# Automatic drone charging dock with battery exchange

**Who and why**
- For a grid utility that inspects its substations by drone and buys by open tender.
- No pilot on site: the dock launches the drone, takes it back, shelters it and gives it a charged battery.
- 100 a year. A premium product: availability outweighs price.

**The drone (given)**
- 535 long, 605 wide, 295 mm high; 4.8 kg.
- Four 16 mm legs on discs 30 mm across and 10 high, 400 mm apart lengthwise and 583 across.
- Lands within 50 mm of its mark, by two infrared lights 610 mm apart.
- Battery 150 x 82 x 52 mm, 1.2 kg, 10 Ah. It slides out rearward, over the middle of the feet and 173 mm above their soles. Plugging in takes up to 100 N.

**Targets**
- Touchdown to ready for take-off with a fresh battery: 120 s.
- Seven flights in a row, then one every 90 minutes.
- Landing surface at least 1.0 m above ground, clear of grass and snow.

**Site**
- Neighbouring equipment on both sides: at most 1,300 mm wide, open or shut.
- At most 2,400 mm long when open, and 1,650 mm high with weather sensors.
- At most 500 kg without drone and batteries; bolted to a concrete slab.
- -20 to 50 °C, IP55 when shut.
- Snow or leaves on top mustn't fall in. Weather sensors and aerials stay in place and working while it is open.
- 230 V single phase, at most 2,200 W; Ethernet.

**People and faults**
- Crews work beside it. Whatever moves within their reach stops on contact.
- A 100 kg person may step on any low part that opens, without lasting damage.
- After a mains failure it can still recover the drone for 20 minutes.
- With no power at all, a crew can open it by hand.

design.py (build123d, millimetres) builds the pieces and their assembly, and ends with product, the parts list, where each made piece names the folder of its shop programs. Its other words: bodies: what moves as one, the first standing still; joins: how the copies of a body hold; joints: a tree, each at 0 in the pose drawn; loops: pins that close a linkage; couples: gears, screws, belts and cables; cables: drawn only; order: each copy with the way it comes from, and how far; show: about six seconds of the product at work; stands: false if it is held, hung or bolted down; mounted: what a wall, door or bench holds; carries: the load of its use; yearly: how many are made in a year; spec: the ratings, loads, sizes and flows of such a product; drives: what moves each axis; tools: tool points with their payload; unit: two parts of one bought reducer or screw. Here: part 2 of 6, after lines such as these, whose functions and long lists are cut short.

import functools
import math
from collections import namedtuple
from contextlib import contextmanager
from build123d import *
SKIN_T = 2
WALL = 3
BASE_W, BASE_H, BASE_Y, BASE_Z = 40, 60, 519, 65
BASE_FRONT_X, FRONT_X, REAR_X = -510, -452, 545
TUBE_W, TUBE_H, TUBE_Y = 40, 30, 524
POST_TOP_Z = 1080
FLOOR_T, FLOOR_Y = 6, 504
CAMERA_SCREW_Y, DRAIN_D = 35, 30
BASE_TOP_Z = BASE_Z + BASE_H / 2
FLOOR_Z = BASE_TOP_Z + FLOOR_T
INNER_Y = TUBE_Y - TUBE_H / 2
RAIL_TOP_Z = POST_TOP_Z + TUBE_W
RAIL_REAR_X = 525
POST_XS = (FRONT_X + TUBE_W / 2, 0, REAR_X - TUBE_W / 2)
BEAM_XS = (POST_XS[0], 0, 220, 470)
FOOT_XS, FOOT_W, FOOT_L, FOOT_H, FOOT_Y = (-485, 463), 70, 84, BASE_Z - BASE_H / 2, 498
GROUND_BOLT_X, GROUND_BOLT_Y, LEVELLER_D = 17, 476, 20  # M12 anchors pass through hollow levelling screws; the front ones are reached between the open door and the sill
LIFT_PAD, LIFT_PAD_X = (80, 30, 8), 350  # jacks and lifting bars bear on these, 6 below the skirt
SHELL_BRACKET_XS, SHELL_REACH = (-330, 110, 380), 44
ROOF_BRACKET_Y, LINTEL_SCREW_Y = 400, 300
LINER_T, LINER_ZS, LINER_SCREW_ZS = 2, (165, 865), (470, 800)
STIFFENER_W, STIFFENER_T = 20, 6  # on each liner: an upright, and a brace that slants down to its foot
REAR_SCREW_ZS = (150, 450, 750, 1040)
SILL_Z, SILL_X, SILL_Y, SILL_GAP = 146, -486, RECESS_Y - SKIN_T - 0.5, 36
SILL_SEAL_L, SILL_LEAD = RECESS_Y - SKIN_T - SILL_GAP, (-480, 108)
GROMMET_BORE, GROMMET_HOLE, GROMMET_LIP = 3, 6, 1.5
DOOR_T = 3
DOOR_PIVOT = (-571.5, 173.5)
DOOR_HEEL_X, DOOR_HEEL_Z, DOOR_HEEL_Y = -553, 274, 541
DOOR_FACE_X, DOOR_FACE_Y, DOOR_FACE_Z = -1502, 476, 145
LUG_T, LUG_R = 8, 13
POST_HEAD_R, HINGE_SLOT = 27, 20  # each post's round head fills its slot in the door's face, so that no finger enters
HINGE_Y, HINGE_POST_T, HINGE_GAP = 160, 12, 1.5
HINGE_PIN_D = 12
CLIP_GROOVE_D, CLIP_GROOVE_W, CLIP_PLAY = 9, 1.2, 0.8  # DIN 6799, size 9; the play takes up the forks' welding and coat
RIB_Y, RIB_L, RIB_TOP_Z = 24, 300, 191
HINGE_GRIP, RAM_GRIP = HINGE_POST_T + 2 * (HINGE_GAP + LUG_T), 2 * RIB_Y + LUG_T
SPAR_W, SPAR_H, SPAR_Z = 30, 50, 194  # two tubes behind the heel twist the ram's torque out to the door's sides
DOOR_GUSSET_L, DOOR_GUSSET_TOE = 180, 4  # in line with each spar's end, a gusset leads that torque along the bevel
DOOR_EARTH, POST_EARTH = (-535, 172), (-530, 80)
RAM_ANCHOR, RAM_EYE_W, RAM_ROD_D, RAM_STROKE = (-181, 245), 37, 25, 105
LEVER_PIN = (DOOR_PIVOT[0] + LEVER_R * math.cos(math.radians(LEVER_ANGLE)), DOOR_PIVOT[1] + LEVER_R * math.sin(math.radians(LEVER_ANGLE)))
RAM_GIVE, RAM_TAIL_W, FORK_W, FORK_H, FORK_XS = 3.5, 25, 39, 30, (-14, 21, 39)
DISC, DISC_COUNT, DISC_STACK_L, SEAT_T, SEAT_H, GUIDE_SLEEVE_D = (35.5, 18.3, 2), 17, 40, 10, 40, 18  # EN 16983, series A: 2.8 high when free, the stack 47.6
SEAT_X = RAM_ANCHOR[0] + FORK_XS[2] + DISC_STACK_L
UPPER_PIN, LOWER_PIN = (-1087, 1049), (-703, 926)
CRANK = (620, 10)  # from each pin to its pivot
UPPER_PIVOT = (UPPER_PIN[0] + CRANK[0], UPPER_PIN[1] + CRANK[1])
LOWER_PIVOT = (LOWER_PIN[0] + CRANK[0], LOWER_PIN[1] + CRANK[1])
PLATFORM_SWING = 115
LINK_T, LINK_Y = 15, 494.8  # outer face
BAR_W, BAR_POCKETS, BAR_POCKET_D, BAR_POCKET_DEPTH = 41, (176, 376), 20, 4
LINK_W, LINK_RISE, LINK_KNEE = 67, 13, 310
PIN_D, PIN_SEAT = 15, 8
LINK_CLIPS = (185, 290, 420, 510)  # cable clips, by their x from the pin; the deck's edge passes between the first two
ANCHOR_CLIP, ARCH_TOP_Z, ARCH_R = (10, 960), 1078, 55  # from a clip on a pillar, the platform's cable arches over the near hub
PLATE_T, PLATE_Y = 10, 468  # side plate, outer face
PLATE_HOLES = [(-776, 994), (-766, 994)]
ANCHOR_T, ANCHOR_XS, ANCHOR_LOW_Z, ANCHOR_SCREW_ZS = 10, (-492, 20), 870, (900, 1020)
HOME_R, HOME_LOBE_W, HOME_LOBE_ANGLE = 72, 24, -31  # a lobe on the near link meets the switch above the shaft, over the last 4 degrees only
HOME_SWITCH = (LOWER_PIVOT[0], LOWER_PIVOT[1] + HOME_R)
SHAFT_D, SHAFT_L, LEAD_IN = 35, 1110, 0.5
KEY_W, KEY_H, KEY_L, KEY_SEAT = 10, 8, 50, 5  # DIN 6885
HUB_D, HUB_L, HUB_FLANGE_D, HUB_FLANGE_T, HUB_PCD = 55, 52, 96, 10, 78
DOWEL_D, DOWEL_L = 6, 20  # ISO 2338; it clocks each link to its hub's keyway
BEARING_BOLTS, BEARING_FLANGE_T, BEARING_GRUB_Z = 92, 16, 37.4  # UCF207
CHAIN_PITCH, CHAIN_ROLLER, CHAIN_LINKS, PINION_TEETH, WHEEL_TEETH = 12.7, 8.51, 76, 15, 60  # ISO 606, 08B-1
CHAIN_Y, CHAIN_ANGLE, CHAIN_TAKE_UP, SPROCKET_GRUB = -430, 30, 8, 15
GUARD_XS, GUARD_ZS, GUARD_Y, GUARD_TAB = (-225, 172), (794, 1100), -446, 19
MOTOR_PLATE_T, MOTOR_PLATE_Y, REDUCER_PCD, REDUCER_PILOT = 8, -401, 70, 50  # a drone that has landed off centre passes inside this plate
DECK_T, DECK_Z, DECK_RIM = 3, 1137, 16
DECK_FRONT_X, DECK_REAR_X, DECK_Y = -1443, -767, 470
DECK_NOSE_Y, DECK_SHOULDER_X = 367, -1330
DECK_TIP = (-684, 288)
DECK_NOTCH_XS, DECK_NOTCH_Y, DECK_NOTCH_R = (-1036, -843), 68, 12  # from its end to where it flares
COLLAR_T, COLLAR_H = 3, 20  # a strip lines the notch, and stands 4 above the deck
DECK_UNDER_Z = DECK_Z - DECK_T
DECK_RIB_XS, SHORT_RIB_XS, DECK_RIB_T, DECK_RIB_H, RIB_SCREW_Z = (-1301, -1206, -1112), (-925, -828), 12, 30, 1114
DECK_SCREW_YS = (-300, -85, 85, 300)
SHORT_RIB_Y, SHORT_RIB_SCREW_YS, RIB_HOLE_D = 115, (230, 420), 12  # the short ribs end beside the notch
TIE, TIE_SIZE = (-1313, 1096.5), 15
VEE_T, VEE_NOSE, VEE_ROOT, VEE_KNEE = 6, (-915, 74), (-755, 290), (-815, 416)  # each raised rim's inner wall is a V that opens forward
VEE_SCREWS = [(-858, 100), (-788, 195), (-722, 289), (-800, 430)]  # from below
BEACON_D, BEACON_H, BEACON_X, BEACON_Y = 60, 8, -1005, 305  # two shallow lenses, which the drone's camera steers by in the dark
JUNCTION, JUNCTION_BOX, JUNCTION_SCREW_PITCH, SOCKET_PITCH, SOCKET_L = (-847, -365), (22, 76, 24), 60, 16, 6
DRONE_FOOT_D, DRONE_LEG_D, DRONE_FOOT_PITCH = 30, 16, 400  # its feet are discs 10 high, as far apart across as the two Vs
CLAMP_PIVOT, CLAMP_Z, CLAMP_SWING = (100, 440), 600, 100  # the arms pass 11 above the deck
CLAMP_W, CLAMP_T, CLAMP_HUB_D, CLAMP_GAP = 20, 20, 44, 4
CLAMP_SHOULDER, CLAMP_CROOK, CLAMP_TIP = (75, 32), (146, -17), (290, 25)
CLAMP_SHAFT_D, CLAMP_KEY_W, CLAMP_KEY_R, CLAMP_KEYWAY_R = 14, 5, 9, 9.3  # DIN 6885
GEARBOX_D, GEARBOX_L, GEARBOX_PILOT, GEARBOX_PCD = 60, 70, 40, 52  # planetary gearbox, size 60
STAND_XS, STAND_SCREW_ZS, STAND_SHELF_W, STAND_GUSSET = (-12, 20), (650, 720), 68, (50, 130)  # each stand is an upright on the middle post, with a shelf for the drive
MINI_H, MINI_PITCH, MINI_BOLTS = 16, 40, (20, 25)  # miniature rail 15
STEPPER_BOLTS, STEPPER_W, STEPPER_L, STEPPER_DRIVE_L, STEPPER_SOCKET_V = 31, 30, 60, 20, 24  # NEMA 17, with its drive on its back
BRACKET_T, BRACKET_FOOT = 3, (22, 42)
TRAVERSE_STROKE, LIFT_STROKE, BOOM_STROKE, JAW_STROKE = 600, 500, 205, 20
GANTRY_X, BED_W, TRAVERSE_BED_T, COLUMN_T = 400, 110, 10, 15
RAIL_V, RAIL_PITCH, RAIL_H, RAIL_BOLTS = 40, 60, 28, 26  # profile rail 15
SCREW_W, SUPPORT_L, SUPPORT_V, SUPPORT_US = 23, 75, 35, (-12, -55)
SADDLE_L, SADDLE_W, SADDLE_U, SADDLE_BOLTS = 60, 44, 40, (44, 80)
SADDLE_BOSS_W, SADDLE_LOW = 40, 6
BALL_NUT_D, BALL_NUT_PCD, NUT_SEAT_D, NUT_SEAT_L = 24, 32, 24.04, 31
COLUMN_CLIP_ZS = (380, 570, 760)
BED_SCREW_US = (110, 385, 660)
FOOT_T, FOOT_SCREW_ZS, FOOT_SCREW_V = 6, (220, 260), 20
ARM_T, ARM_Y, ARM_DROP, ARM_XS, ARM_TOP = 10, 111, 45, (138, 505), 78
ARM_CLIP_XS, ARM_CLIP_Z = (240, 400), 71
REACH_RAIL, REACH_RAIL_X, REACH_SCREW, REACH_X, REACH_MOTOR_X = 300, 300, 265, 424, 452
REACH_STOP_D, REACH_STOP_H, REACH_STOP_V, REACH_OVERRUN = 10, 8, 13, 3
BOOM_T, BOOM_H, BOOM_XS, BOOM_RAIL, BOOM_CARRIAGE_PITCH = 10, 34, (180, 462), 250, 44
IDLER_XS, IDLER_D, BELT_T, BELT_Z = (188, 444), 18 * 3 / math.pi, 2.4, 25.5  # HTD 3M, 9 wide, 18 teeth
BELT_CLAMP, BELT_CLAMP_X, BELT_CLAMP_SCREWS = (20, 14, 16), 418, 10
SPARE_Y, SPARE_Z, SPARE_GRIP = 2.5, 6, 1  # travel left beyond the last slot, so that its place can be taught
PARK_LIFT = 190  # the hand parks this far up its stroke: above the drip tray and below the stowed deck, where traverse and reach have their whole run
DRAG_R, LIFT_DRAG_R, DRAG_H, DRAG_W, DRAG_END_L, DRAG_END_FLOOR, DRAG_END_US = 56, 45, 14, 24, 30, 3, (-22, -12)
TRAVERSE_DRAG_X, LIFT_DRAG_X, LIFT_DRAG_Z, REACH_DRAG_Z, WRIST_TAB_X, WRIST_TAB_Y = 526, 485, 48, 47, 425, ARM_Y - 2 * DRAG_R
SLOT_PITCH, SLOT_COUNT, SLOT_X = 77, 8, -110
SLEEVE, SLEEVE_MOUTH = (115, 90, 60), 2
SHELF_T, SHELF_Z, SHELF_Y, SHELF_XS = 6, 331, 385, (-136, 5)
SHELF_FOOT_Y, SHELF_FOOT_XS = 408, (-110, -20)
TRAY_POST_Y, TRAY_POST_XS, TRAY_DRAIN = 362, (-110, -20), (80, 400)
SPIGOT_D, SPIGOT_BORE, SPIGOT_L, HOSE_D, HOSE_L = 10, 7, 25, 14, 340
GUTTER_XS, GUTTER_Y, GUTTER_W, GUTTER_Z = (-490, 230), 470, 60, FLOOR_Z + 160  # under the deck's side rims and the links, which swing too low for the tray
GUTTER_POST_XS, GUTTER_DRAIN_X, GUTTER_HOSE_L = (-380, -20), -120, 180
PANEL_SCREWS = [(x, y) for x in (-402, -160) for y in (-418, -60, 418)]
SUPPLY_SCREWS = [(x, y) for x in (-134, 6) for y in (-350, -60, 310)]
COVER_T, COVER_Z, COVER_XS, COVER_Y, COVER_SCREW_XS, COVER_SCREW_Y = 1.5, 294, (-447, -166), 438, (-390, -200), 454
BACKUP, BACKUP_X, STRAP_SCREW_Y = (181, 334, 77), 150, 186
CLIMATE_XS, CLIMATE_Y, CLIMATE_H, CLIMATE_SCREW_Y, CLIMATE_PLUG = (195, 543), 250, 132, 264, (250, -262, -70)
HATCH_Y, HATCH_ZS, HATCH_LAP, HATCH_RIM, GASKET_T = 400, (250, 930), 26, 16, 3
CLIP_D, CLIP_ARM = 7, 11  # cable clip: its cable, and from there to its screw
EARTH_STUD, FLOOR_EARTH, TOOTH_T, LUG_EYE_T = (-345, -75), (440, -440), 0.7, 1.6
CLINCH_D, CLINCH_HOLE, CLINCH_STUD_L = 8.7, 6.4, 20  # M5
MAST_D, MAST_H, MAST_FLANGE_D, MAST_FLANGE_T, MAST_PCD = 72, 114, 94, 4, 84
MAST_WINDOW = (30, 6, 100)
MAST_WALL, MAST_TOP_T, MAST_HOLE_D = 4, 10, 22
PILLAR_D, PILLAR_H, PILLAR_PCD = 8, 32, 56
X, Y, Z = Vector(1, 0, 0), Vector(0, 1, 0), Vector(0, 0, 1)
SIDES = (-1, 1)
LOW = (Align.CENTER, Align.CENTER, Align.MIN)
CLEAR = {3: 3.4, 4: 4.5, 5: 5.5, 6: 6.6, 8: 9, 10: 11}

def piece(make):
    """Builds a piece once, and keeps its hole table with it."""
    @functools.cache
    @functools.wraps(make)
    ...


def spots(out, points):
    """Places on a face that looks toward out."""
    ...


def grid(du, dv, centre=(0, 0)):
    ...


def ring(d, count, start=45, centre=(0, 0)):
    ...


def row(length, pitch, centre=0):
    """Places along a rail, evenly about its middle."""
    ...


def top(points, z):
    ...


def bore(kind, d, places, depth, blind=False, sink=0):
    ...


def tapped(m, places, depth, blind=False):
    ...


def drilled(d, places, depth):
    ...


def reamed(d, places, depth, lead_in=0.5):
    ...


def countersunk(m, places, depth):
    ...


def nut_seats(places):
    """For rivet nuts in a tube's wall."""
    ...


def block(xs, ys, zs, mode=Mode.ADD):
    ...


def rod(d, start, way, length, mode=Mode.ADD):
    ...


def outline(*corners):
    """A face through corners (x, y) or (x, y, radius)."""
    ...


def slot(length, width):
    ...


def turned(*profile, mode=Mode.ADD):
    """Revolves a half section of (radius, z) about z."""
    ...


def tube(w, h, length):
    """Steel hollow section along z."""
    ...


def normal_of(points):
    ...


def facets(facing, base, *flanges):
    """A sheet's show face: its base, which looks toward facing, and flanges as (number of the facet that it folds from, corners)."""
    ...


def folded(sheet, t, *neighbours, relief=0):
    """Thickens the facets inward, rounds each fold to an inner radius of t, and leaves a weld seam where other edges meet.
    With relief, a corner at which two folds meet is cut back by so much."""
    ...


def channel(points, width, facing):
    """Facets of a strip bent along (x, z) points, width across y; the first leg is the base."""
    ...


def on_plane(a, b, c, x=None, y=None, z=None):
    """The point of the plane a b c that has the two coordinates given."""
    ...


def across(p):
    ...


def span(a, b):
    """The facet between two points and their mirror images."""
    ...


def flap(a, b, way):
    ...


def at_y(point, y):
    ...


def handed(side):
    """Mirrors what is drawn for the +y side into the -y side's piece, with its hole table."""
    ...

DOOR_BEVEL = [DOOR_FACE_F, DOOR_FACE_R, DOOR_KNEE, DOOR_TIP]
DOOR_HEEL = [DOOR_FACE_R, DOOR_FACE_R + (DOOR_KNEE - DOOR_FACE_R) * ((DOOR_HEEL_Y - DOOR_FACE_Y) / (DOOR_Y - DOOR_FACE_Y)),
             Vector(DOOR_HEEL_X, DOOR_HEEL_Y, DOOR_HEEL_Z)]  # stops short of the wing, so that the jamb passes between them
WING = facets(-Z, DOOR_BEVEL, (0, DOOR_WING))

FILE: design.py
@piece
def make_climate_gasket():
    """Keeps the condenser's air, in and out, apart and outside."""
    with BuildPart() as gasket:
        with BuildSketch():
            RectangleRounded(2 * CLIMATE_Y, CLIMATE_H, 4)
            with GridLocations(240, 0, 2, 1):
                RectangleRounded(210, CLIMATE_H - 24, 4, mode=Mode.SUBTRACT)
        extrude(amount=GASKET_T)
    return gasket.part


@piece
def make_skin_bracket(reach):
    """The short leg is welded to the skin at x = 0; the long one lies on z = 0, with a slot at reach."""
    with BuildPart() as bracket:
        folded(channel([(reach + 11, 0), (0, 0), (0, 24)], 40, -Z), SKIN_T)
        extrude(Pos(reach, 0) * slot(15, 7), SKIN_T, mode=Mode.SUBTRACT)
    return bracket.part


MAST_PROFILE = [(MAST_D / 2 - MAST_WALL, 0), (MAST_FLANGE_D / 2, 0), (MAST_FLANGE_D / 2, MAST_FLANGE_T), (MAST_D / 2, MAST_FLANGE_T), (MAST_D / 2, MAST_H),
                (MAST_HOLE_D / 2, MAST_H), (MAST_HOLE_D / 2, MAST_H - MAST_TOP_T), (MAST_D / 2 - MAST_WALL, MAST_H - MAST_TOP_T)]


@piece
def make_mast():
    width, low, high = MAST_WINDOW
    with BuildPart() as mast:
        turned(*MAST_PROFILE)
        for way in (-X, Y):
            window = Plane(Z * ((low + high) / 2), x_dir=Z, z_dir=way) * slot(high - low, width)
            extrude(window, MAST_D, mode=Mode.SUBTRACT)
        drilled(CLEAR[4], top(ring(MAST_PCD, 4), MAST_FLANGE_T), MAST_FLANGE_T)
        tapped(4, top(ring(PILLAR_PCD, 4, 0), MAST_H), MAST_TOP_T)
    return mast.part


# ---- Frame. Tubes lie along their own z.
BASE_RAIL_L, TOP_RAIL_L, POST_L = REAR_X - BASE_FRONT_X, RAIL_REAR_X - FRONT_X, POST_TOP_Z - BASE_TOP_Z
BASE_RAIL_X, TOP_RAIL_X, POST_Z = (REAR_X + BASE_FRONT_X) / 2, (RAIL_REAR_X + FRONT_X) / 2, (POST_TOP_Z + BASE_TOP_Z) / 2
BASE_BEAM_XS = (POST_XS[0], GANTRY_X - 100, POST_XS[2])
SPINE_L, SPINE_X = BASE_BEAM_XS[1] - BASE_BEAM_XS[0] - BASE_W, (BASE_BEAM_XS[0] + BASE_BEAM_XS[1]) / 2
PLINTH_BRACKET_X = BASE_FRONT_X + 14
SLOT_Y = -SLOT_PITCH * (SLOT_COUNT - 1) / 2
GRIP_Y, GRIP_Z = SPARE_Y - SLOT_Y - TRAVERSE_STROKE, SHELF_Z - (SHELF_T + SLEEVE[2]) / 2 - SPARE_Z + PARK_LIFT  # the parked hand
COLUMN_Y = GRIP_Y + ARM_Y + ARM_T + SADDLE_W
TRAVERSE_Y = COLUMN_Y - 27 - SADDLE_U
COLUMN_BACK_Y = COLUMN_Y + COLUMN_T + FOOT_T
TRAVERSE_DRAG_Y = COLUMN_BACK_Y - DRAG_END_L  # the mouth of its chain's moving end; behind that end the cables have room to turn, at the far wall too
BED_SCREWS = [(u, s * 20) for u in BED_SCREW_US for s in SIDES]


def chain_radius(teeth):
    return CHAIN_PITCH / 2 / math.sin(math.pi / teeth)


def chain_distance():
    """Between the wheels' axes, for a whole number of links."""
    c = 200
    for _ in range(20):
        a = math.asin((chain_radius(WHEEL_TEETH) - chain_radius(PINION_TEETH)) / c)
        c = (CHAIN_LINKS - WHEEL_TEETH * (0.5 + a / math.pi) - PINION_TEETH * (0.5 - a / math.pi)) * CHAIN_PITCH / 2 / math.cos(a)
    return c


MOTOR_AXIS = ring(2 * chain_distance(), 1, CHAIN_ANGLE, LOWER_PIVOT)[0]
REDUCER_BOLTS = ring(REDUCER_PCD, 4, CHAIN_ANGLE)
GUARD_SCREWS = {end: list(zip(xs, (GUARD_ZS[0] - 11, GUARD_ZS[1] + 11))) for end, xs in (("front", (-150, -150)), ("rear", (-20, 110)))}
GUARD_SLOPE = [(40, GUARD_ZS[0]), (GUARD_XS[1], 965)]
DRAINS = [(x, s * y) for x, y in ((FOOT_XS[1] + GROUND_BOLT_X, GROUND_BOLT_Y), (-250, 482)) for s in SIDES]
GUTTER_DRAINS = [(GUTTER_DRAIN_X, s * GUTTER_Y) for s in SIDES]


@piece
def make_base_rail():
    with BuildPart() as rail:
        tube(BASE_W, BASE_H, BASE_RAIL_L)
        nut_seats(spots(Y, [(0, BASE_H / 2, x - BASE_RAIL_X) for x in (PLINTH_BRACKET_X, *SHELL_BRACKET_XS)]))
    return rail.part


@piece
def make_base_beam():
    with BuildPart() as beam:
        tube(BASE_W, BASE_H, 2 * BASE_Y - BASE_W)
        drilled(6, spots(-Y, [(0, -BASE_H / 2, 100)]), WALL)  # vent and drain
    return beam.part


@piece
def make_spine():
    with BuildPart() as spine:
        tube(BASE_W, BASE_H, SPINE_L)
        drilled(6, spots(-Y, [(0, -BASE_H / 2, 100)]), WALL)  # vent and drain
    return spine.part


@piece
def make_post():
    """Its +y wall looks inward. The anchor plate's screws pass the outer wall and clamp the inner one alone. One drilling pattern serves all four places."""
    with BuildPart() as post:
        tube(TUBE_W, TUBE_H, POST_L)
        nut_seats(spots(Y, [(0, TUBE_H / 2, z - POST_Z) for z in LINER_SCREW_ZS + STAND_SCREW_ZS]))
        for s, d in zip(SIDES, (15, CLEAR[8])):
            drilled(d, spots(Y * s, [(0, s * TUBE_H / 2, z - POST_Z) for z in ANCHOR_SCREW_ZS]), WALL)
    return post.part


@piece
def make_rear_post():
    with BuildPart() as post:
        tube(TUBE_W, TUBE_H, POST_L)
        for s in SIDES:
            nut_seats(spots(Y * s, [(0, s * TUBE_H / 2, z - POST_Z) for z in LINER_SCREW_ZS]))
        nut_seats(spots(X, [(TUBE_W / 2, 0, z - POST_Z) for z in REAR_SCREW_ZS]))
    return post.part


@piece
def make_top_rail():
    with BuildPart() as rail:
        tube(TUBE_H, TUBE_W, TOP_RAIL_L)
        nut_seats(spots(Y, [(0, TUBE_W / 2, x - TOP_RAIL_X) for x in SHELL_BRACKET_XS]))
    return rail.part


@piece
def make_top_beam():
    """One drilling pattern serves all four places."""
    with BuildPart() as beam:
        tube(TUBE_W, TUBE_H, 2 * TUBE_Y + TUBE_H - 10)
        nut_seats(spots(-X, [(-TUBE_W / 2, 0, s * y) for s in SIDES for y in (LINTEL_SCREW_Y, ROOF_BRACKET_Y)]))
        nut_seats(spots(X, [(TUBE_W / 2, 0, s * ROOF_BRACKET_Y) for s in SIDES]))
        nut_seats(spots(-Y, [(0, -TUBE_H / 2, s * y) for s in SIDES for y in (CAMERA_SCREW_Y, CLIMATE_SCREW_Y)]))
    return beam.part


@piece
def make_foot():
    """Turned over, one foot serves all four corners."""
    with BuildPart() as foot:
        Box(FOOT_W, FOOT_L, FOOT_H)
        tapped(LEVELLER_D, top([(-GROUND_BOLT_X, GROUND_BOLT_Y - FOOT_Y)], FOOT_H / 2), FOOT_H)
    return foot.part


@piece
def make_lifting_pad():
    with BuildPart() as pad:
        Box(*LIFT_PAD)
    return pad.part


@piece
def make_floor():
    with BuildPart() as floor:
        with BuildSketch():
            add(outline((FRONT_X + 6, -FLOOR_Y, 4), (REAR_X - 6, -FLOOR_Y, 4), (REAR_X - 6, FLOOR_Y, 4), (FRONT_X + 6, FLOOR_Y, 4)))
            with Locations(*[(RAM_ANCHOR[0] - 40, s * (RIB_Y - 0.4)) for s in SIDES]):  # the ram's lugs are set against the slots' outer edges
                RectangleRounded(152, LUG_T + 1, 0.5, mode=Mode.SUBTRACT)
            with Locations(*DRAINS):  # the rear ones give access to the anchors; flush drain plugs then close all four
                Circle(DRAIN_D / 2, mode=Mode.SUBTRACT)
            with Locations(TRAY_DRAIN, *GUTTER_DRAINS):
                Circle(HOSE_D / 2, mode=Mode.SUBTRACT)
        extrude(amount=FLOOR_T)
        tapped(6, top([(GANTRY_X - v, TRAVERSE_Y + u) for u, v in BED_SCREWS] + [(x, s * SHELF_FOOT_Y) for x in SHELF_FOOT_XS for s in SIDES]
                      + [(BACKUP_X, s * STRAP_SCREW_Y) for s in SIDES], FLOOR_T), FLOOR_T)
        tapped(5, top(PANEL_SCREWS + SUPPLY_SCREWS + GUTTER_POSTS + [(x, s * COVER_SCREW_Y) for x in COVER_SCREW_XS for s in SIDES], FLOOR_T), FLOOR_T)
        tapped(4, top([FLOOR_EARTH], FLOOR_T), FLOOR_T)
        tapped(3, top([(TRAVERSE_DRAG_X, TRAVERSE_DRAG_Y + TRAVERSE_STROKE / 2 - u) for u in DRAG_END_US], FLOOR_T), FLOOR_T)
    return floor.part


@piece
def make_sill():
    """Its wall reaches from post to post and is welded to them; its ledge runs on in front of the posts, to the jambs."""
    x, y = FRONT_X + SKIN_T, INNER_Y + 0.5
    with BuildPart() as sill:
        folded(facets(Z, span((x, SILL_Y, SILL_Z), (SILL_X, SILL_Y, SILL_Z)), (0, span((x, y, SILL_Z), (x, y, BASE_TOP_Z - 0.7)))), SKIN_T)
        block((SILL_X, x), (-SILL_GAP, SILL_GAP), (SILL_Z - 26, SILL_Z), Mode.SUBTRACT)
        for s in SIDES:
            block((FRONT_X - SKIN_T, FRONT_X), (s * (y + SKIN_T), s * SILL_Y), (SILL_Z - SKIN_T, SILL_Z))
            block((FRONT_X, x), (s * (BASE_Y - BASE_W / 2), s * y), (BASE_TOP_Z - 1, BASE_TOP_Z), Mode.SUBTRACT)  # over the base rail
        drilled(GROMMET_HOLE, spots(X, [(x, *SILL_LEAD)]), SKIN_T)  # the plinth edge's lead, in its grommet
    return sill.part


@piece
def make_hinge_post():
    """Drawn in x and z; it hugs three sides of the front beam."""
    x, z, r = *DOOR_PIVOT, HINGE_PIN_D + 1
    back, low, high = FRONT_X + BASE_W + 0.3, BASE_Z - BASE_H / 2, BASE_TOP_Z - 6
    with BuildSketch() as head:
        Circle(POST_HEAD_R)
        add(outline((0, r), (-POST_HEAD_R - 1, r), (-POST_HEAD_R - 1, -POST_HEAD_R), (0, -POST_HEAD_R)), mode=Mode.INTERSECT)
    with BuildPart() as post:
        with BuildSketch():
            add(outline((x - r, z), (x - r, 90), (x + r, 42), (FRONT_X - 20, 10, 20), (back + 16, 10, 12), (back + 16, high), (back, high), (back, low), (FRONT_X, low),
                        (FRONT_X, high), (x + r + 10, 116, 8), (x + r, 124), (x + r, z)))
            with Locations(DOOR_PIVOT):
                Circle(r)
            add(Pos(DOOR_PIVOT) * head.sketch)
        extrude(amount=HINGE_POST_T)
        reamed(HINGE_PIN_D + 2, top([DOOR_PIVOT], HINGE_POST_T), HINGE_POST_T)
        tapped(4, top([POST_EARTH], HINGE_POST_T), HINGE_POST_T)
    return post.part


@piece
def make_ram_lug():
    (x, z), rear = RAM_ANCHOR, SEAT_X + SEAT_T + 4
    with BuildPart() as lug:
        with BuildSketch():
            add(outline((x - 115, 48), (x + 35, 48), (x + 35, z - 50, 12), (rear, z - SEAT_H / 2, 4), (rear, z + SEAT_H / 2, 4), (x - 14, z + SEAT_H / 2, 16),
                        (x - 100, 110, 10), (x - 115, 104)))
            with Locations((x + RAM_GIVE / 2 - 0.25, z)):
                SlotCenterToCenter(RAM_GIVE + 0.5, HINGE_PIN_D + 0.2, mode=Mode.SUBTRACT)
        extrude(amount=LUG_T)
    return lug.part


@piece
def make_spring_seat():
    """Welded between the ram's lugs; the springs' guide sleeve slides through it."""
    with BuildPart() as seat:
        with BuildSketch():
            Rectangle(2 * RIB_Y - LUG_T, SEAT_H)
            Circle(GUIDE_SLEEVE_D / 2 + 0.25, mode=Mode.SUBTRACT)
        extrude(amount=SEAT_T)
    return seat.part


@piece
def make_ram_fork():
    """About the ram's rear pin; its back bears on the disc springs."""
    (nose, root, back), gap = FORK_XS, RAM_TAIL_W / 2 + 0.3
    half = [(root, gap, 6.5), (nose, gap, 1), (nose, FORK_W / 2, 1), (back, FORK_W / 2, 1)]
    with BuildPart() as fork:
        extrude(outline(*half, *[(x, -y, r) for x, y, r in half[::-1]]), FORK_H / 2, both=True)
        reamed(HINGE_PIN_D, spots(Y, [(0, FORK_W / 2, 0)]), FORK_W)
        tapped(10, spots(X, [(back, 0, 0)]), back - root)
    return fork.part


@piece
def make_motor_plate():
    """Carries the platform drive, and is the back wall of the chain's guard."""
    front, low, rear = GUARD_XS[0] - 4, GUARD_ZS[0] - GUARD_TAB - 2, BEAM_XS[2] + 15
    with BuildPart() as plate:
        with BuildSketch():
            add(outline((front, RAIL_TOP_Z, 6), (front, low, 6), (GUARD_SLOPE[0][0] - 8, low, 10), (rear, 1035, 20), (rear, RAIL_TOP_Z)))
            with Locations(LOWER_PIVOT):
                Circle(39, mode=Mode.SUBTRACT)
            with Locations(MOTOR_AXIS):  # slots let the drive move out to tighten the chain
                SlotCenterToCenter(CHAIN_TAKE_UP, REDUCER_PILOT + 0.4, rotation=CHAIN_ANGLE, mode=Mode.SUBTRACT)
                with Locations(*REDUCER_BOLTS):
                    SlotCenterToCenter(CHAIN_TAKE_UP, CLEAR[6], rotation=CHAIN_ANGLE, mode=Mode.SUBTRACT)
        extrude(amount=MOTOR_PLATE_T)
        drilled(CLEAR[5], top(GUARD_SCREWS["front"] + GUARD_SCREWS["rear"], MOTOR_PLATE_T), MOTOR_PLATE_T)
    return plate.part


@piece
def make_chain_guard(end):
    """Two trays that meet round the near link's hub."""
    (low, high), face = GUARD_ZS, MOTOR_PLATE_Y - MOTOR_PLATE_T
    split = LOWER_PIVOT[0] + (0.5 if end == "rear" else -0.5)
    corners = [(split, low), *(GUARD_SLOPE + [(GUARD_XS[1], high)] if end == "rear" else [(GUARD_XS[0], low), (GUARD_XS[0], high)]), (split, high)]
    runs = list(zip(corners, corners[1:]))
    rims = [(0, [at_y(a, GUARD_Y), at_y(b, GUARD_Y), at_y(b, face - COVER_T), at_y(a, face - COVER_T)]) for a, b in runs]
    tabs = [(k, [at_y(p, face - COVER_T) + Z * out for p, out in ((a, 0), (b, 0), (b, s * GUARD_TAB), (a, s * GUARD_TAB))]) for s, k, (a, b) in zip(SIDES, (1, len(runs)), (runs[0], runs[-1]))]
    with BuildPart() as guard:
        folded(facets(-Y, [at_y(c, GUARD_Y) for c in corners], *rims, *tabs), COVER_T, relief=1.5)
        rod(HUB_D + 7, at_y(LOWER_PIVOT, GUARD_Y), Y, COVER_T, Mode.SUBTRACT)
        drilled(CLINCH_HOLE, spots(-Y, [at_y(p, face - COVER_T) for p in GUARD_SCREWS[end]]), COVER_T)
    return guard.part

@piece
def make_anchor_plate():
    front, rear = ANCHOR_XS
    with BuildPart() as plate:
        with BuildSketch():
            add(outline((front, POST_TOP_Z, 10), (front, 1020, 10), (FRONT_X, 980), (FRONT_X, ANCHOR_LOW_Z, 6), (rear, ANCHOR_LOW_Z, 6), (rear, POST_TOP_Z, 6)))
            with Locations(LOWER_PIVOT):
                Circle(SHAFT_D / 2 + 7.5, mode=Mode.SUBTRACT)
        extrude(amount=ANCHOR_T)
        reamed(PIN_D + 2, top([UPPER_PIVOT], ANCHOR_T), ANCHOR_T)
        tapped(10, top(grid(BEARING_BOLTS, BEARING_BOLTS, LOWER_PIVOT), ANCHOR_T), ANCHOR_T)
        tapped(8, top([(x, z) for x in POST_XS[:2] for z in ANCHOR_SCREW_ZS] + [HOME_SWITCH], ANCHOR_T), ANCHOR_T)
        tapped(4, top([ANCHOR_CLIP], ANCHOR_T), ANCHOR_T)
    return plate.part


# ---- Door fittings, drawn in x and z
DOOR_FLOOR_Z, DOOR_WALL_X, DOOR_LOBE_Z = DOOR_FACE_Z + DOOR_T, DOOR_HEEL_X - DOOR_T, DOOR_FACE_Z + 14
SPAR_L, SPAR_BACK_X, SPAR_TOP_Z = DOOR_HEEL_Y - LUG_T - RAM_GRIP / 2, DOOR_HEEL_X + SPAR_W, SPAR_Z + SPAR_H
HOOD_X, CHEEK_Y = DOOR_PIVOT[0] - POST_HEAD_R - 1.5, DOOR_HEEL_Y - LUG_T / 2


@piece
def make_door_lug():
    """Runs out through the heel, to the spar's underside."""
    with BuildPart() as lug:
        extrude(outline((HOOD_X, DOOR_FLOOR_Z), (DOOR_WALL_X + 1, DOOR_FLOOR_Z), (SPAR_BACK_X, SPAR_Z - 14, 10), (SPAR_BACK_X, SPAR_Z), (DOOR_HEEL_X, SPAR_Z),
                        (DOOR_HEEL_X, RIB_TOP_Z), (HOOD_X, RIB_TOP_Z, DOOR_T + 0.5)), LUG_T)
        reamed(HINGE_PIN_D, top([DOOR_PIVOT], LUG_T), LUG_T)
    return lug.part


@piece
def make_hinge_hood():
    """Welded all round to the skin and over a pair of lugs: the hinge and its slots lie in a pocket outside the cabinet, which drains into the plinth."""
    x, z = HOOD_X - DOOR_T, RIB_TOP_Z + DOOR_T
    with BuildPart() as hood:
        folded(channel([(DOOR_WALL_X, z), (x, z), (x, DOOR_FLOOR_Z)], HINGE_GRIP, Z), DOOR_T)
    return hood.part


@piece
def make_door_rib():
    """Runs out through the heel as the ram's lever, and caps the spar's inner end."""
    x, z = LEVER_PIN
    with BuildPart() as rib:
        extrude(outline((DOOR_WALL_X - RIB_L, DOOR_FLOOR_Z), (DOOR_WALL_X + 1, DOOR_FLOOR_Z), (DOOR_HEEL_X + 9, DOOR_LOBE_Z), (x - 22, DOOR_LOBE_Z), (x + LUG_R, z - LUG_R - 4, 12),
                        (x + LUG_R, z + LUG_R - 1, 12), (SPAR_BACK_X, SPAR_TOP_Z), (DOOR_HEEL_X, SPAR_TOP_Z), (DOOR_HEEL_X, RIB_TOP_Z), (DOOR_WALL_X - 60, RIB_TOP_Z),
                        (DOOR_WALL_X - RIB_L, DOOR_FLOOR_Z + 8)), LUG_T)
        reamed(HINGE_PIN_D, top([LEVER_PIN], LUG_T), LUG_T)
        tapped(4, top([DOOR_EARTH], LUG_T), LUG_T)
    return rib.part


@piece
def make_door_cheek():
    """Caps the spar's outer end; its toe bears on the seam between heel and bevel."""
    toe = DOOR_HEEL[1].Z - 3
    with BuildPart() as cheek:
        extrude(outline((SPAR_BACK_X, SPAR_Z), (SPAR_BACK_X, SPAR_TOP_Z), (DOOR_HEEL_X, SPAR_TOP_Z), (DOOR_HEEL_X, toe),
                        (DOOR_HEEL_X + 6, toe), (DOOR_HEEL_X + 12, SPAR_Z)), LUG_T)
    return cheek.part


@piece
def make_door_gusset():
    """Stands on the bevel, across the heel from the cheek, and slopes down to pass the jamb's flange."""
    foot = on_plane(*[p + normal_of(WING[0][1]) * -DOOR_T for p in DOOR_BEVEL[:3]], x=DOOR_WALL_X, y=CHEEK_Y + DOOR_T / 2).Z
    toe = DOOR_WALL_X - DOOR_GUSSET_L
    with BuildPart() as gusset:
        extrude(outline((toe, foot), (DOOR_WALL_X, foot), (DOOR_WALL_X, SPAR_TOP_Z), (toe, foot + DOOR_GUSSET_TOE)), DOOR_T)
    return gusset.part


@piece
def make_door_spar():
    with BuildPart() as spar:
        Box(SPAR_W, SPAR_H, SPAR_L)
        Box(SPAR_W - 2 * WALL, SPAR_H - 2 * WALL, SPAR_L, mode=Mode.SUBTRACT)
    return spar.part


def pin_profile(d, length, head_d, head_h):
    """From the tip; the head bears on z = 0. The shank has 0.03 of play in its bush."""
    r = d / 2 - 0.015
    return [(0, length), (r - 0.8, length), (r, length - 0.8), (r, 0), (head_d / 2, 0), (head_d / 2, 0.5 - head_h), (head_d / 2 - 0.5, -head_h), (0, -head_h)]


def clevis_profile(grip):
    return pin_profile(HINGE_PIN_D, grip + CLIP_PLAY + 4.5, 18, 3)


@piece
def make_clevis_pin(grip):
    with BuildPart() as pin:
        turned(*clevis_profile(grip))
        turned(*[(r / 2, grip + CLIP_PLAY + z) for r, z in ((CLIP_GROOVE_D, 0), (HINGE_PIN_D, 0), (HINGE_PIN_D, CLIP_GROOVE_W), (CLIP_GROOVE_D, CLIP_GROOVE_W))], mode=Mode.SUBTRACT)
    return pin.part


# ---- Linkage: links lie in x and z about their outer pin, their outer face at z = LINK_T
CRANK_L = math.hypot(*CRANK)
PIN_L = 1.2 + PLATE_T + (LINK_Y - LINK_T - PLATE_Y) + PIN_SEAT
HUB_Y = LINK_Y - 1
KNEE = ring(2 * LINK_KNEE, 1, LINK_RISE)[0]
LINK_PIN_PROFILE = pin_profile(PIN_D, PIN_L, 22, 4)
SPACER_D, SPACER_BORE, SPACER_T = 34, PIN_D + 0.2, LINK_Y - LINK_T - PLATE_Y - 0.1
HUB_BORE, HUB_SPIGOT_D, HUB_SPIGOT_L, KEYWAY_R = SHAFT_D + 0.08, HUB_D - 0.04, LINK_T - 1, SHAFT_D / 2 + 3.3  # the shaft keeps its bright h9 size, for the bearings
HUB_PROFILE = [(HUB_BORE / 2 + LEAD_IN, 0), (HUB_SPIGOT_D / 2 - LEAD_IN, 0), (HUB_SPIGOT_D / 2, LEAD_IN), (HUB_SPIGOT_D / 2, HUB_SPIGOT_L), (HUB_FLANGE_D / 2, HUB_SPIGOT_L),
               (HUB_FLANGE_D / 2, HUB_SPIGOT_L + HUB_FLANGE_T), (HUB_D / 2, HUB_SPIGOT_L + HUB_FLANGE_T), (HUB_D / 2, HUB_L - LEAD_IN), (HUB_D / 2 - LEAD_IN, HUB_L),
               (HUB_BORE / 2 + LEAD_IN, HUB_L), (HUB_BORE / 2, HUB_L - LEAD_IN), (HUB_BORE / 2, LEAD_IN)]


def on_link(x, off=0):
    """A point beside the lower link's centre line."""
    a, b = ((0, 0), KNEE) if x < KNEE[0] else (KNEE, CRANK)
    way = (Vector(b) - Vector(a)).normalized()
    return Location(Vector(a) + way * ((x - a[0]) / way.X), math.degrees(math.atan2(way.Y, way.X))) * Pos(0, off)


def pin_seat():
    rod(PIN_D, (0, 0, 0), Z, PIN_SEAT, Mode.SUBTRACT)
    Cone(PIN_D / 2 + 0.5, PIN_D / 2, 0.5, align=LOW, mode=Mode.SUBTRACT)
    countersunk(8, top([(0, 0)], LINK_T), LINK_T - PIN_SEAT)


@piece
def make_upper_bar():
    with BuildPart() as bar:
        with BuildSketch(), Locations((CRANK_L / 2, 0)):
            SlotCenterToCenter(CRANK_L, BAR_W)
        extrude(amount=LINK_T)
        pin_seat()
        for x in BAR_POCKETS:
            rod(BAR_POCKET_D, (x, 0, LINK_T), -Z, BAR_POCKET_DEPTH, Mode.SUBTRACT)
        reamed(PIN_D, top([(CRANK_L, 0)], LINK_T), LINK_T)
        tapped(6, spots(X, [(CRANK_L + BAR_W / 2, 0, LINK_T / 2)]), (BAR_W - PIN_D) / 2 + 1)
    return bar.part


@piece
def make_lower_link(side):
    with BuildPart() as link:
        with BuildSketch():
            for a, b in (((0, 0), KNEE), (KNEE, CRANK)):
                with Locations(((a[0] + b[0]) / 2, (a[1] + b[1]) / 2)):
                    SlotCenterToCenter(math.dist(a, b), LINK_W, rotation=math.degrees(math.atan2(b[1] - a[1], b[0] - a[0])))
            if side < 0:
                with Locations(*ring(HOME_R, 1, HOME_LOBE_ANGLE, CRANK)):
                    SlotCenterToCenter(HOME_R, HOME_LOBE_W, rotation=HOME_LOBE_ANGLE)
            with Locations(CRANK):
                Circle(HUB_FLANGE_D / 2 + 2)
                Circle(HUB_D / 2, mode=Mode.SUBTRACT)
        extrude(amount=LINK_T)
        pin_seat()
        tapped(8, top(ring(HUB_PCD, 4, centre=CRANK), LINK_T), LINK_T)
        reamed(DOWEL_D, spots(-Z, [(CRANK[0], CRANK[1] - HUB_PCD / 2, 0)]), LINK_T)
        if side < 0:
            tapped(4, spots(-Z, [on_link(x, -CLIP_ARM).position for x in LINK_CLIPS]), 8, blind=True)
        handed(-side)
    return link.part


@piece
def make_side_plate():
    """Drawn in x and z."""
    with BuildPart() as plate:
        with BuildSketch():
            add(outline((-1320, 1120.5), (-1320, 1089), (-1109, 1089, 18), (-1109, 1032, 22), (-776, 926, 60), (-722, 897), (-677, 949), (-801, 1084, 20), (-801, 1120.5)))
            with Locations(LOWER_PIN):
                Circle(35)
            add(outline((-1064, 1095, 8), (-844, 1095, 8), (-831, 1064, 8), (-1064, 1064, 8)), mode=Mode.SUBTRACT)
            add(outline((-1045, 1037, 9), (-806, 1037, 12), (-827, 963, 18)), mode=Mode.SUBTRACT)
            with Locations((-746, 964)):
                SlotCenterToCenter(24, 25, rotation=-42, mode=Mode.SUBTRACT)
        extrude(amount=PLATE_T)
        reamed(PIN_D + 2, top([UPPER_PIN, LOWER_PIN], PLATE_T), PLATE_T)
        drilled(CLEAR[4], top([(x, RIB_SCREW_Z) for x in DECK_RIB_XS + SHORT_RIB_XS] + [TIE], PLATE_T), PLATE_T)
        tapped(3, top(PLATE_HOLES, PLATE_T), PLATE_T)
    return plate.part


@piece
def make_link_pin():
    with BuildPart() as pin:
        turned(*LINK_PIN_PROFILE)
        tapped(8, top([(0, 0)], PIN_L), 16, blind=True)
    return pin.part


@piece
def make_thrust_spacer():
    with BuildPart() as spacer:
        turned((SPACER_BORE / 2, 0), (SPACER_D / 2, 0), (SPACER_D / 2, SPACER_T), (SPACER_BORE / 2, SPACER_T))
    return spacer.part


TIE_ROD_D, TIE_ROD_L = PIN_D - 0.04, 2 * INNER_Y


@piece
def make_tie_rod():
    with BuildPart() as tie:
        Cylinder(TIE_ROD_D / 2, TIE_ROD_L)
        chamfer(tie.edges().filter_by(GeomType.CIRCLE), 0.5)
    return tie.part


KEY_YS = (1 + KEY_L / 2 - HUB_Y, CHAIN_Y + KEY_L / 2 - 3, HUB_Y - KEY_L / 2 - 1)
KEY_DROP_YS = (KEY_YS[1] + KEY_L + 2, KEY_YS[2] - KEY_L - 4)  # each key is laid in here, and slid outward into its hub
KEYWAYS = [(KEY_YS[0], KEY_DROP_YS[0]), (KEY_DROP_YS[1], KEY_YS[2])]


@piece
def make_cross_shaft():
    with BuildPart() as shaft:
        Cylinder(SHAFT_D / 2, SHAFT_L)
        chamfer(shaft.edges().filter_by(GeomType.CIRCLE), LEAD_IN)
        with BuildSketch(Plane.YZ.offset(SHAFT_D / 2 - KEY_SEAT)):
            for first, last in KEYWAYS:
                with Locations((0, (first + last) / 2)):
                    SlotOverall(last - first + KEY_L + 1, KEY_W, rotation=90)
        extrude(amount=KEY_SEAT, mode=Mode.SUBTRACT)
    return shaft.part


@piece
def make_link_hub():
    """z = 0 is the end of the spigot that centres the link."""
    with BuildPart() as hub:
        turned(*HUB_PROFILE)
        block((0, KEYWAY_R), (-KEY_W / 2, KEY_W / 2), (0, HUB_L), Mode.SUBTRACT)
        drilled(CLEAR[8], top(ring(HUB_PCD, 4), HUB_SPIGOT_L + HUB_FLANGE_T), HUB_FLANGE_T)
        reamed(DOWEL_D + 0.02, spots(-Z, [(-HUB_PCD / 2, 0, HUB_SPIGOT_L)]), HUB_FLANGE_T)
        tapped(6, spots(X, [(HUB_D / 2, 0, HUB_L - 14)]), HUB_D / 2 - KEYWAY_R)
    return hub.part


# ---- Deck
RIB_SPAN, UNDER_DECK_Z = PLATE_Y - PLATE_T, DECK_UNDER_Z - DECK_RIB_H / 2
DECK_MOUTH = (DECK_NOTCH_XS[1], DECK_NOTCH_Y)
DECK_HALF = [(DECK_FRONT_X, DECK_NOSE_Y), (DECK_SHOULDER_X, DECK_Y), (DECK_REAR_X, DECK_Y), DECK_TIP, DECK_MOUTH]
DECK_SCREWS = [(x, y) for x in DECK_RIB_XS[::2] for y in DECK_SCREW_YS] + [(x, s * y) for x in SHORT_RIB_XS for y in SHORT_RIB_SCREW_YS for s in SIDES]
RIM_SCREWS = [(x, s * y) for x, y in VEE_SCREWS for s in SIDES]
JUNCTION_SCREWS = [(JUNCTION[0], JUNCTION[1] + s * JUNCTION_SCREW_PITCH / 2) for s in SIDES]
BEACONS = [(BEACON_X, s * BEACON_Y) for s in SIDES]


@piece
def make_deck():
    """Its edge is folded down all round, from one side of the notch to the other."""
    half, end = [Vector(*c, DECK_Z) for c in DECK_HALF], DECK_NOTCH_XS[0]
    edge, cut = [across(p) for p in half[::-1]] + half, Vector(end + 2 * DECK_NOTCH_R, DECK_NOTCH_Y, DECK_Z)
    with BuildPart() as deck:
        folded(facets(Z, [*edge, cut, across(cut)], *[(0, flap(a, b, -Z * DECK_RIM)) for a, b in zip(edge, edge[1:])]), DECK_T, relief=2)
        with BuildSketch(Plane.XY.offset(DECK_Z)), Locations((end, 0)):
            RectangleRounded(4 * DECK_NOTCH_R, 2 * DECK_NOTCH_Y, DECK_NOTCH_R, align=(Align.MIN, Align.CENTER))
        extrude(amount=-DECK_T, mode=Mode.SUBTRACT)
        countersunk(3, top(DECK_SCREWS + JUNCTION_SCREWS, DECK_Z), DECK_T)
        drilled(CLEAR[3], top(RIM_SCREWS, DECK_Z), DECK_T)
        drilled(12.5, top(BEACONS, DECK_Z), DECK_T)
    return deck.part


COLLAR_X, COLLAR_Y, COLLAR_R = DECK_NOTCH_XS[0] + COLLAR_T / 2, DECK_NOTCH_Y - COLLAR_T / 2, DECK_NOTCH_R - COLLAR_T / 2  # its centre line


@piece
def make_notch_collar():
    """Flat bar bent to a U: the notch's walls, and a low lip round it."""
    mouth = DECK_NOTCH_XS[1]
    with BuildPart() as collar:
        with BuildLine():
            FilletPolyline((mouth, COLLAR_Y), (COLLAR_X, COLLAR_Y), (COLLAR_X, -COLLAR_Y), (mouth, -COLLAR_Y), radius=COLLAR_R)
        with BuildSketch(Plane.YZ.offset(mouth)), Locations((COLLAR_Y, 0)):
            Rectangle(COLLAR_T, COLLAR_H)
        sweep()
    return collar.part


@piece
def make_deck_rim():
    """Flush with the deck's edge, from its side round the tip to the notch. Drawn for the +y side; turned over, it serves the other."""
    with BuildPart() as rim:
        extrude(outline((VEE_KNEE[0], DECK_Y, 1), (DECK_REAR_X, DECK_Y, 3), (*DECK_TIP, 3), DECK_MOUTH, (VEE_NOSE[0], DECK_NOTCH_Y), VEE_NOSE, (*VEE_ROOT, 5), (*VEE_KNEE, 5)),
                VEE_T / 2, both=True)
        tapped(3, top(VEE_SCREWS, VEE_T / 2), VEE_T)
    return rim.part


def rib_ends(*sides):
    """Ribs lie along x, in y and z as drawn; their screws from the side plates are at y = 0."""
    for s in sides:
        tapped(4, spots(X * s, [(s * RIB_SPAN, 0, 0)]), 12, blind=True)


def rib_bar(start, deck_screws):
    high = DECK_UNDER_Z - RIB_SCREW_Z
    block((start, RIB_SPAN), (high - DECK_RIB_H, high), (-DECK_RIB_T / 2, DECK_RIB_T / 2))
    tapped(3, spots(Y, [(y, high, 0) for y in deck_screws]), 8, blind=True)


@piece
def make_deck_rib():
    with BuildPart() as rib:
        rib_bar(-RIB_SPAN, DECK_SCREW_YS)
        rib_ends(*SIDES)
    return rib.part


@piece
def make_short_rib():
    """Reaches in from a side plate, and leaves the notch open. The beacons' M8 plugs, 10 across, pass its two holes."""
    with BuildPart() as rib:
        rib_bar(SHORT_RIB_Y, SHORT_RIB_SCREW_YS)
        rib_ends(1)
        drilled(RIB_HOLE_D, top([(s * SOCKET_PITCH / 2 - JUNCTION[1], UNDER_DECK_Z - RIB_SCREW_Z) for s in SIDES], DECK_RIB_T / 2), DECK_RIB_T)
    return rib.part


@piece
def make_deck_tie():
    with BuildPart() as tie:
        Box(2 * RIB_SPAN, TIE_SIZE, TIE_SIZE)
        rib_ends(*SIDES)
    return tie.part


# ---- Centring
LINER_Y, STAND_SHELF_Z = INNER_Y - LINER_T, CLAMP_Z + CLAMP_T + CLAMP_GAP
STAND_SCREWS = [(POST_XS[1], z) for z in LINER_SCREW_ZS + STAND_SCREW_ZS]
CLAMPS = dict(zip(("near clamp", "far clamp"), SIDES))


def seated_foot():
    """The middle of a rear foot that lies against both walls of its V, with the deck stowed."""
    root, stowed = Vector(VEE_ROOT), CRANK[0] - CRANK_L * math.cos(math.atan2(CRANK[1], CRANK[0]) + math.radians(PLATFORM_SWING))
    inner, outer = ((Vector(p) - root).normalized() for p in (VEE_NOSE, VEE_KNEE))
    return root + (inner + outer).normalized() * (DRONE_FOOT_D / 2 / math.sin(math.radians(inner.get_angle(outer)) / 2)) + X * stowed


TO_LEG, TO_TIP = seated_foot() - Vector(CLAMP_PIVOT), (Vector(CLAMP_TIP) - Vector(CLAMP_CROOK)).normalized()
LEG_OFFSET = TO_TIP.cross(Vector(CLAMP_CROOK)).Z + (CLAMP_W + DRONE_LEG_D) / 2
CLAMP_SHUT = TO_LEG.get_angle(-X) - TO_TIP.get_angle(X) - math.degrees(math.asin(LEG_OFFSET / TO_LEG.length))  # the swing at which an arm bears on the seated leg


@piece
def make_clamp_arm():
    """About its pivot, as it lies parked along the wall. Drawn for the +y side; turned over, it serves the other."""
    with BuildPart() as arm:
        with BuildSketch() as blank:
            with BuildLine(mode=Mode.PRIVATE) as middle:
                FilletPolyline((0, 0), *[-Vector(p) for p in (CLAMP_SHOULDER, CLAMP_CROOK, CLAMP_TIP)], radius=CLAMP_W)
            SlotArc(middle.wire(), CLAMP_W)
            Circle(CLAMP_HUB_D / 2)
            fillet(blank.vertices().filter_by_position(Axis.X, -CLAMP_HUB_D / 2, -1), CLAMP_W)
        extrude(amount=CLAMP_T)
        reamed(CLAMP_SHAFT_D, top([(0, 0)], CLAMP_T), CLAMP_T)
        block((0, CLAMP_KEYWAY_R), (-CLAMP_KEY_W / 2, CLAMP_KEY_W / 2), (0, CLAMP_T), Mode.SUBTRACT)
        tapped(5, spots(X, [(CLAMP_HUB_D / 2, 0, CLAMP_T / 2)]), CLAMP_HUB_D / 2 - CLAMP_KEYWAY_R)
    return arm.part


@piece
def make_clamp_stand(side):
    """Lies on the liner, behind the links' sweep. Its shelf is folded in behind the stowed lower link"""
    (front, rear), (low, high), z, (x, y) = STAND_XS, LINER_ZS, STAND_SHELF_Z, CLAMP_PIVOT
    first, last, inner = x - STAND_SHELF_W / 2, x + STAND_SHELF_W / 2, y - STAND_SHELF_W / 2
    wall = [(front, low), (rear, low), (rear, z), (last, z), (last, z + STAND_GUSSET[0]), (rear, z + STAND_GUSSET[1]), (rear, high), (front, high)]
    shelf = [(first, LINER_Y), (last, LINER_Y), (last, inner + 6), (last - 6, inner), (first + 6, inner), (first, inner + 6)]
    with BuildPart() as stand:
        folded(facets(Y, [at_y(p, LINER_Y) for p in wall], (0, [(*p, z) for p in shelf])), STIFFENER_T)
        for point in STAND_SCREWS:
            rod(7, at_y(point, LINER_Y), -Y, STIFFENER_T, Mode.SUBTRACT)
        rod(GEARBOX_PILOT + 0.4, (x, y, z), Z, STIFFENER_T, Mode.SUBTRACT)
        drilled(CLEAR[5], top(ring(GEARBOX_PCD, 4, centre=CLAMP_PIVOT), z + STIFFENER_T), STIFFENER_T)
        handed(side)
    return stand.part


# ---- Exchanger
def bracket_screws(t):
    return spots(-Z, [(u, 0, -t) for u in BRACKET_FOOT])


@piece
def make_stepper_bracket():
    with BuildPart() as bracket:
        folded(channel([(0, STEPPER_W + 23), (0, 0), (52, 0)], 46, -X), BRACKET_T)
        rod(22.4, (0, 0, STEPPER_W), X, BRACKET_T, Mode.SUBTRACT)
        drilled(CLEAR[3], spots(-X, [(0, v, w) for v, w in grid(STEPPER_BOLTS, STEPPER_BOLTS, (0, STEPPER_W))]), BRACKET_T)
        tapped(3, spots(-Z, [(u, 0, 0) for u in BRACKET_FOOT]), BRACKET_T)
    return bracket.part


def rail_us(stroke):
    return row(stroke + 80, RAIL_PITCH, 45 + stroke / 2)


def support_screws(stroke):
    return [(u, s * SUPPORT_V) for u in (*SUPPORT_US, stroke + 100) for s in SIDES]


def bed(stroke, t):
    block((-SUPPORT_L, stroke + 110), (-BED_W / 2, BED_W / 2), (-t, 0))
    tapped(4, top([(u, s * RAIL_V) for u in rail_us(stroke) for s in SIDES], 0), t)
    tapped(5, top(support_screws(stroke), 0), t)


LIFT_U = SADDLE_U + LIFT_STROKE - PARK_LIFT
LIFT_Z = GRIP_Z - ARM_DROP + LIFT_U
TRAVERSE_Z = FLOOR_Z + TRAVERSE_BED_T
ARM_SCREWS = grid(SADDLE_BOLTS[1], SADDLE_BOLTS[0], (GANTRY_X, -ARM_DROP))
BOOM_Y = ARM_Y - MINI_H - BOOM_T  # its working face
WRIST_Y, BELT_Y = BOOM_Y - MINI_H, BOOM_Y + BOOM_T / 2
COLUMN_CLIP_V = 22
BOOM_CARRIAGE_XS, BOOM_RAIL_X = (REACH_X - BOOM_CARRIAGE_PITCH, REACH_X), REACH_X - BOOM_STROKE / 2
BOOM_SCREWS = [p for x in BOOM_CARRIAGE_XS for p in grid(*MINI_BOLTS, (x, 0))]
STOP_OFF = 21 + REACH_OVERRUN + REACH_STOP_D / 2  # from a carriage's middle
REACH_STOPS = [(BOOM_CARRIAGE_XS[0] - BOOM_STROKE - STOP_OFF, REACH_STOP_V), (REACH_X + STOP_OFF, REACH_STOP_V)]
BOOM_STOPS = [(REACH_X - BOOM_STROKE - STOP_OFF, 0), (REACH_X + STOP_OFF, 0)]
ARM_CLAMP_X, REACH_DRAG_X, ARM_BACK_Y = BELT_CLAMP_X - BOOM_STROKE, WRIST_TAB_X - BOOM_STROKE, GRIP_Y + ARM_Y + ARM_T
# The mouths of each energy chain's fixed and moving end: the chain leaves along x, and z looks off the seat
DRAG_ENDS = {"traverse": [Plane((TRAVERSE_DRAG_X, TRAVERSE_DRAG_Y + y, FLOOR_Z + z), x_dir=-Y, z_dir=Z) for y, z in ((TRAVERSE_STROKE / 2, 0), (0, 2 * DRAG_R))],
             "lift": [Plane((LIFT_DRAG_X, ARM_BACK_Y + y, GRIP_Z + LIFT_DRAG_Z + z), x_dir=Z, z_dir=Y) for y, z in ((2 * LIFT_DRAG_R, LIFT_STROKE / 2 - PARK_LIFT), (0, 0))],
             "reach": [Plane((x, GRIP_Y + y, GRIP_Z + REACH_DRAG_Z), x_dir=X, z_dir=-Y) for x, y in ((REACH_DRAG_X, ARM_Y), (WRIST_TAB_X, WRIST_TAB_Y))]}
TRAVERSE_ANGLE_Z, TRAVERSE_ANGLE_VS = FLOOR_Z + 2 * DRAG_R - 22, (36, 48)  # screws of the angles that carry two of those ends
LIFT_ANGLE_ZS = [DRAG_ENDS["lift"][0].origin.Z + u for u in (-25, -7)]
TRAVERSE_ANGLE_SCREWS = spots(Y, [(GANTRY_X + v, COLUMN_BACK_Y + BRACKET_T, TRAVERSE_ANGLE_Z) for v in TRAVERSE_ANGLE_VS])
LIFT_ANGLE_SCREWS = spots(X, [(GANTRY_X + BED_W / 2 + BRACKET_T, COLUMN_Y + COLUMN_T / 2, z) for z in LIFT_ANGLE_ZS])


@piece
def make_traverse_bed():
    with BuildPart() as plate:
        bed(TRAVERSE_STROKE, TRAVERSE_BED_T)
        drilled(CLEAR[6], top(BED_SCREWS, 0), TRAVERSE_BED_T)
    return plate.part


@piece
def make_column():
    with BuildPart() as plate:
        bed(LIFT_STROKE, COLUMN_T)
        tapped(6, top([(LIFT_Z - z, s * FOOT_SCREW_V) for z in FOOT_SCREW_ZS for s in SIDES], 0), COLUMN_T)
        tapped(4, top([(LIFT_Z - z, COLUMN_CLIP_V) for z in COLUMN_CLIP_ZS], 0), COLUMN_T)
        tapped(4, spots(Y, [(LIFT_Z - z, BED_W / 2, -COLUMN_T / 2) for z in LIFT_ANGLE_ZS]), 8, blind=True)
    return plate.part


@piece
def make_saddle():
    """Bridges both carriages and holds the ball nut."""
    with BuildPart() as saddle:
        block((-SADDLE_L / 2, SADDLE_L / 2), (-BED_W / 2 - 5, BED_W / 2 + 5), (RAIL_H, SADDLE_W))
        block((-SADDLE_L / 2, SADDLE_L / 2), (-SADDLE_BOSS_W / 2, SADDLE_BOSS_W / 2), (SADDLE_LOW, RAIL_H))
        rod(NUT_SEAT_D, (SADDLE_L / 2, 0, SCREW_W), -X, NUT_SEAT_L, Mode.SUBTRACT)
        drilled(14, spots(X, [(SADDLE_L / 2, 0, SCREW_W)]), SADDLE_L)
        tapped(4, spots(X, [(SADDLE_L / 2, v, w) for v, w in ring(BALL_NUT_PCD, 4, centre=(0, SCREW_W))]), 12, blind=True)
        bolts = [p for s in SIDES for p in grid(RAIL_BOLTS, RAIL_BOLTS, (0, s * RAIL_V))]
        drilled(CLEAR[4], top(bolts, SADDLE_W), SADDLE_W - RAIL_H)
        bore("counterbore", 8, top(bolts, SADDLE_W), 8)
        tapped(6, top(grid(*SADDLE_BOLTS), SADDLE_W), SADDLE_W - RAIL_H)
    return saddle.part


@piece
def make_column_foot():
    """Lies on the traverse saddle, in its u, v and w."""
    back, low = 27 + COLUMN_T + FOOT_T, TRAVERSE_Z + SADDLE_W
    with BuildPart() as foot:
        folded(channel([(-SADDLE_L / 2 - 4, 0), (back, 0), (back, FOOT_SCREW_ZS[1] + 16 - low)], BED_W, -Z), FOOT_T)
        drilled(CLEAR[6], top(grid(*SADDLE_BOLTS), FOOT_T), FOOT_T)
        drilled(CLEAR[6], spots(X, [(back, s * FOOT_SCREW_V, z - low) for z in FOOT_SCREW_ZS for s in SIDES]), FOOT_T)
        tapped(4, spots(X, [(back, -v, TRAVERSE_ANGLE_Z - low) for v in TRAVERSE_ANGLE_VS]), FOOT_T)
    return foot.part


def chain_angle(ledge, leg, end, fixings):
    """Its ledge carries a chain's end; its leg is screwed on."""
    with BuildPart() as angle:
        folded(facets(end.z_dir, ledge, (0, leg)), BRACKET_T)
        drilled(CLEAR[4], fixings, BRACKET_T)
        tapped(3, [end.location * Pos(u, 0) for u in DRAG_END_US], BRACKET_T)
    return angle.part


@piece
def make_traverse_chain_angle():
    end = DRAG_ENDS["traverse"][1]
    root, inner, outer = (Vector(x, COLUMN_BACK_Y + BRACKET_T, end.origin.Z)
                          for x in (GANTRY_X + TRAVERSE_ANGLE_VS[0] - 8, TRAVERSE_DRAG_X - DRAG_W / 2 - 2, TRAVERSE_DRAG_X + DRAG_W / 2 + 2))
    return chain_angle(flap(inner, outer, -Y * (DRAG_END_L + BRACKET_T)), flap(root, outer, -Z * 32), end, TRAVERSE_ANGLE_SCREWS)


@piece
def make_lift_chain_angle():
    end = DRAG_ENDS["lift"][0]
    fold = [Vector(GANTRY_X + BED_W / 2, end.origin.Y, end.origin.Z + u) for u in (-DRAG_END_L - 2, 0)]
    return chain_angle(flap(*fold, X * (LIFT_DRAG_X + DRAG_W / 2 + 2 - fold[0].X)), flap(*fold, Y * (COLUMN_Y - end.origin.Y)), end, LIFT_ANGLE_SCREWS)


def clamp_screws(x):
    return [(x + s * BELT_CLAMP_SCREWS / 2, BELT_Z) for s in SIDES]

@piece
def make_arm():
    """Drawn in x, and z from the gripper's axis; its working face is at z = 0."""
    front, rear = ARM_XS
    with BuildPart() as arm:
        extrude(outline((front, 22, 4), (REACH_DRAG_X - 40, ARM_TOP, 10), (rear, ARM_TOP, 4), (rear, -80, 4), (GANTRY_X - 70, -80, 30), (front, -18, 4)), -ARM_T)
        drilled(CLEAR[6], top(ARM_SCREWS, 0), ARM_T)
        tapped(3, top([(x, 0) for x in row(REACH_RAIL, MINI_PITCH, REACH_RAIL_X)], 0), ARM_T)
        tapped(5, top(REACH_STOPS, 0), ARM_T)
        tapped(3, top([p for u in DRAG_END_US for p in ((REACH_DRAG_X + u, REACH_DRAG_Z), (LIFT_DRAG_X, LIFT_DRAG_Z + u))], 0), ARM_T)
        tapped(4, top([(x, ARM_CLIP_Z) for x in ARM_CLIP_XS], 0), ARM_T)
        drilled(CLEAR[3], top([(REACH_MOTOR_X - BRACKET_T + u, -ARM_DROP) for u in BRACKET_FOOT] + clamp_screws(ARM_CLAMP_X), 0), ARM_T)
    return arm.part
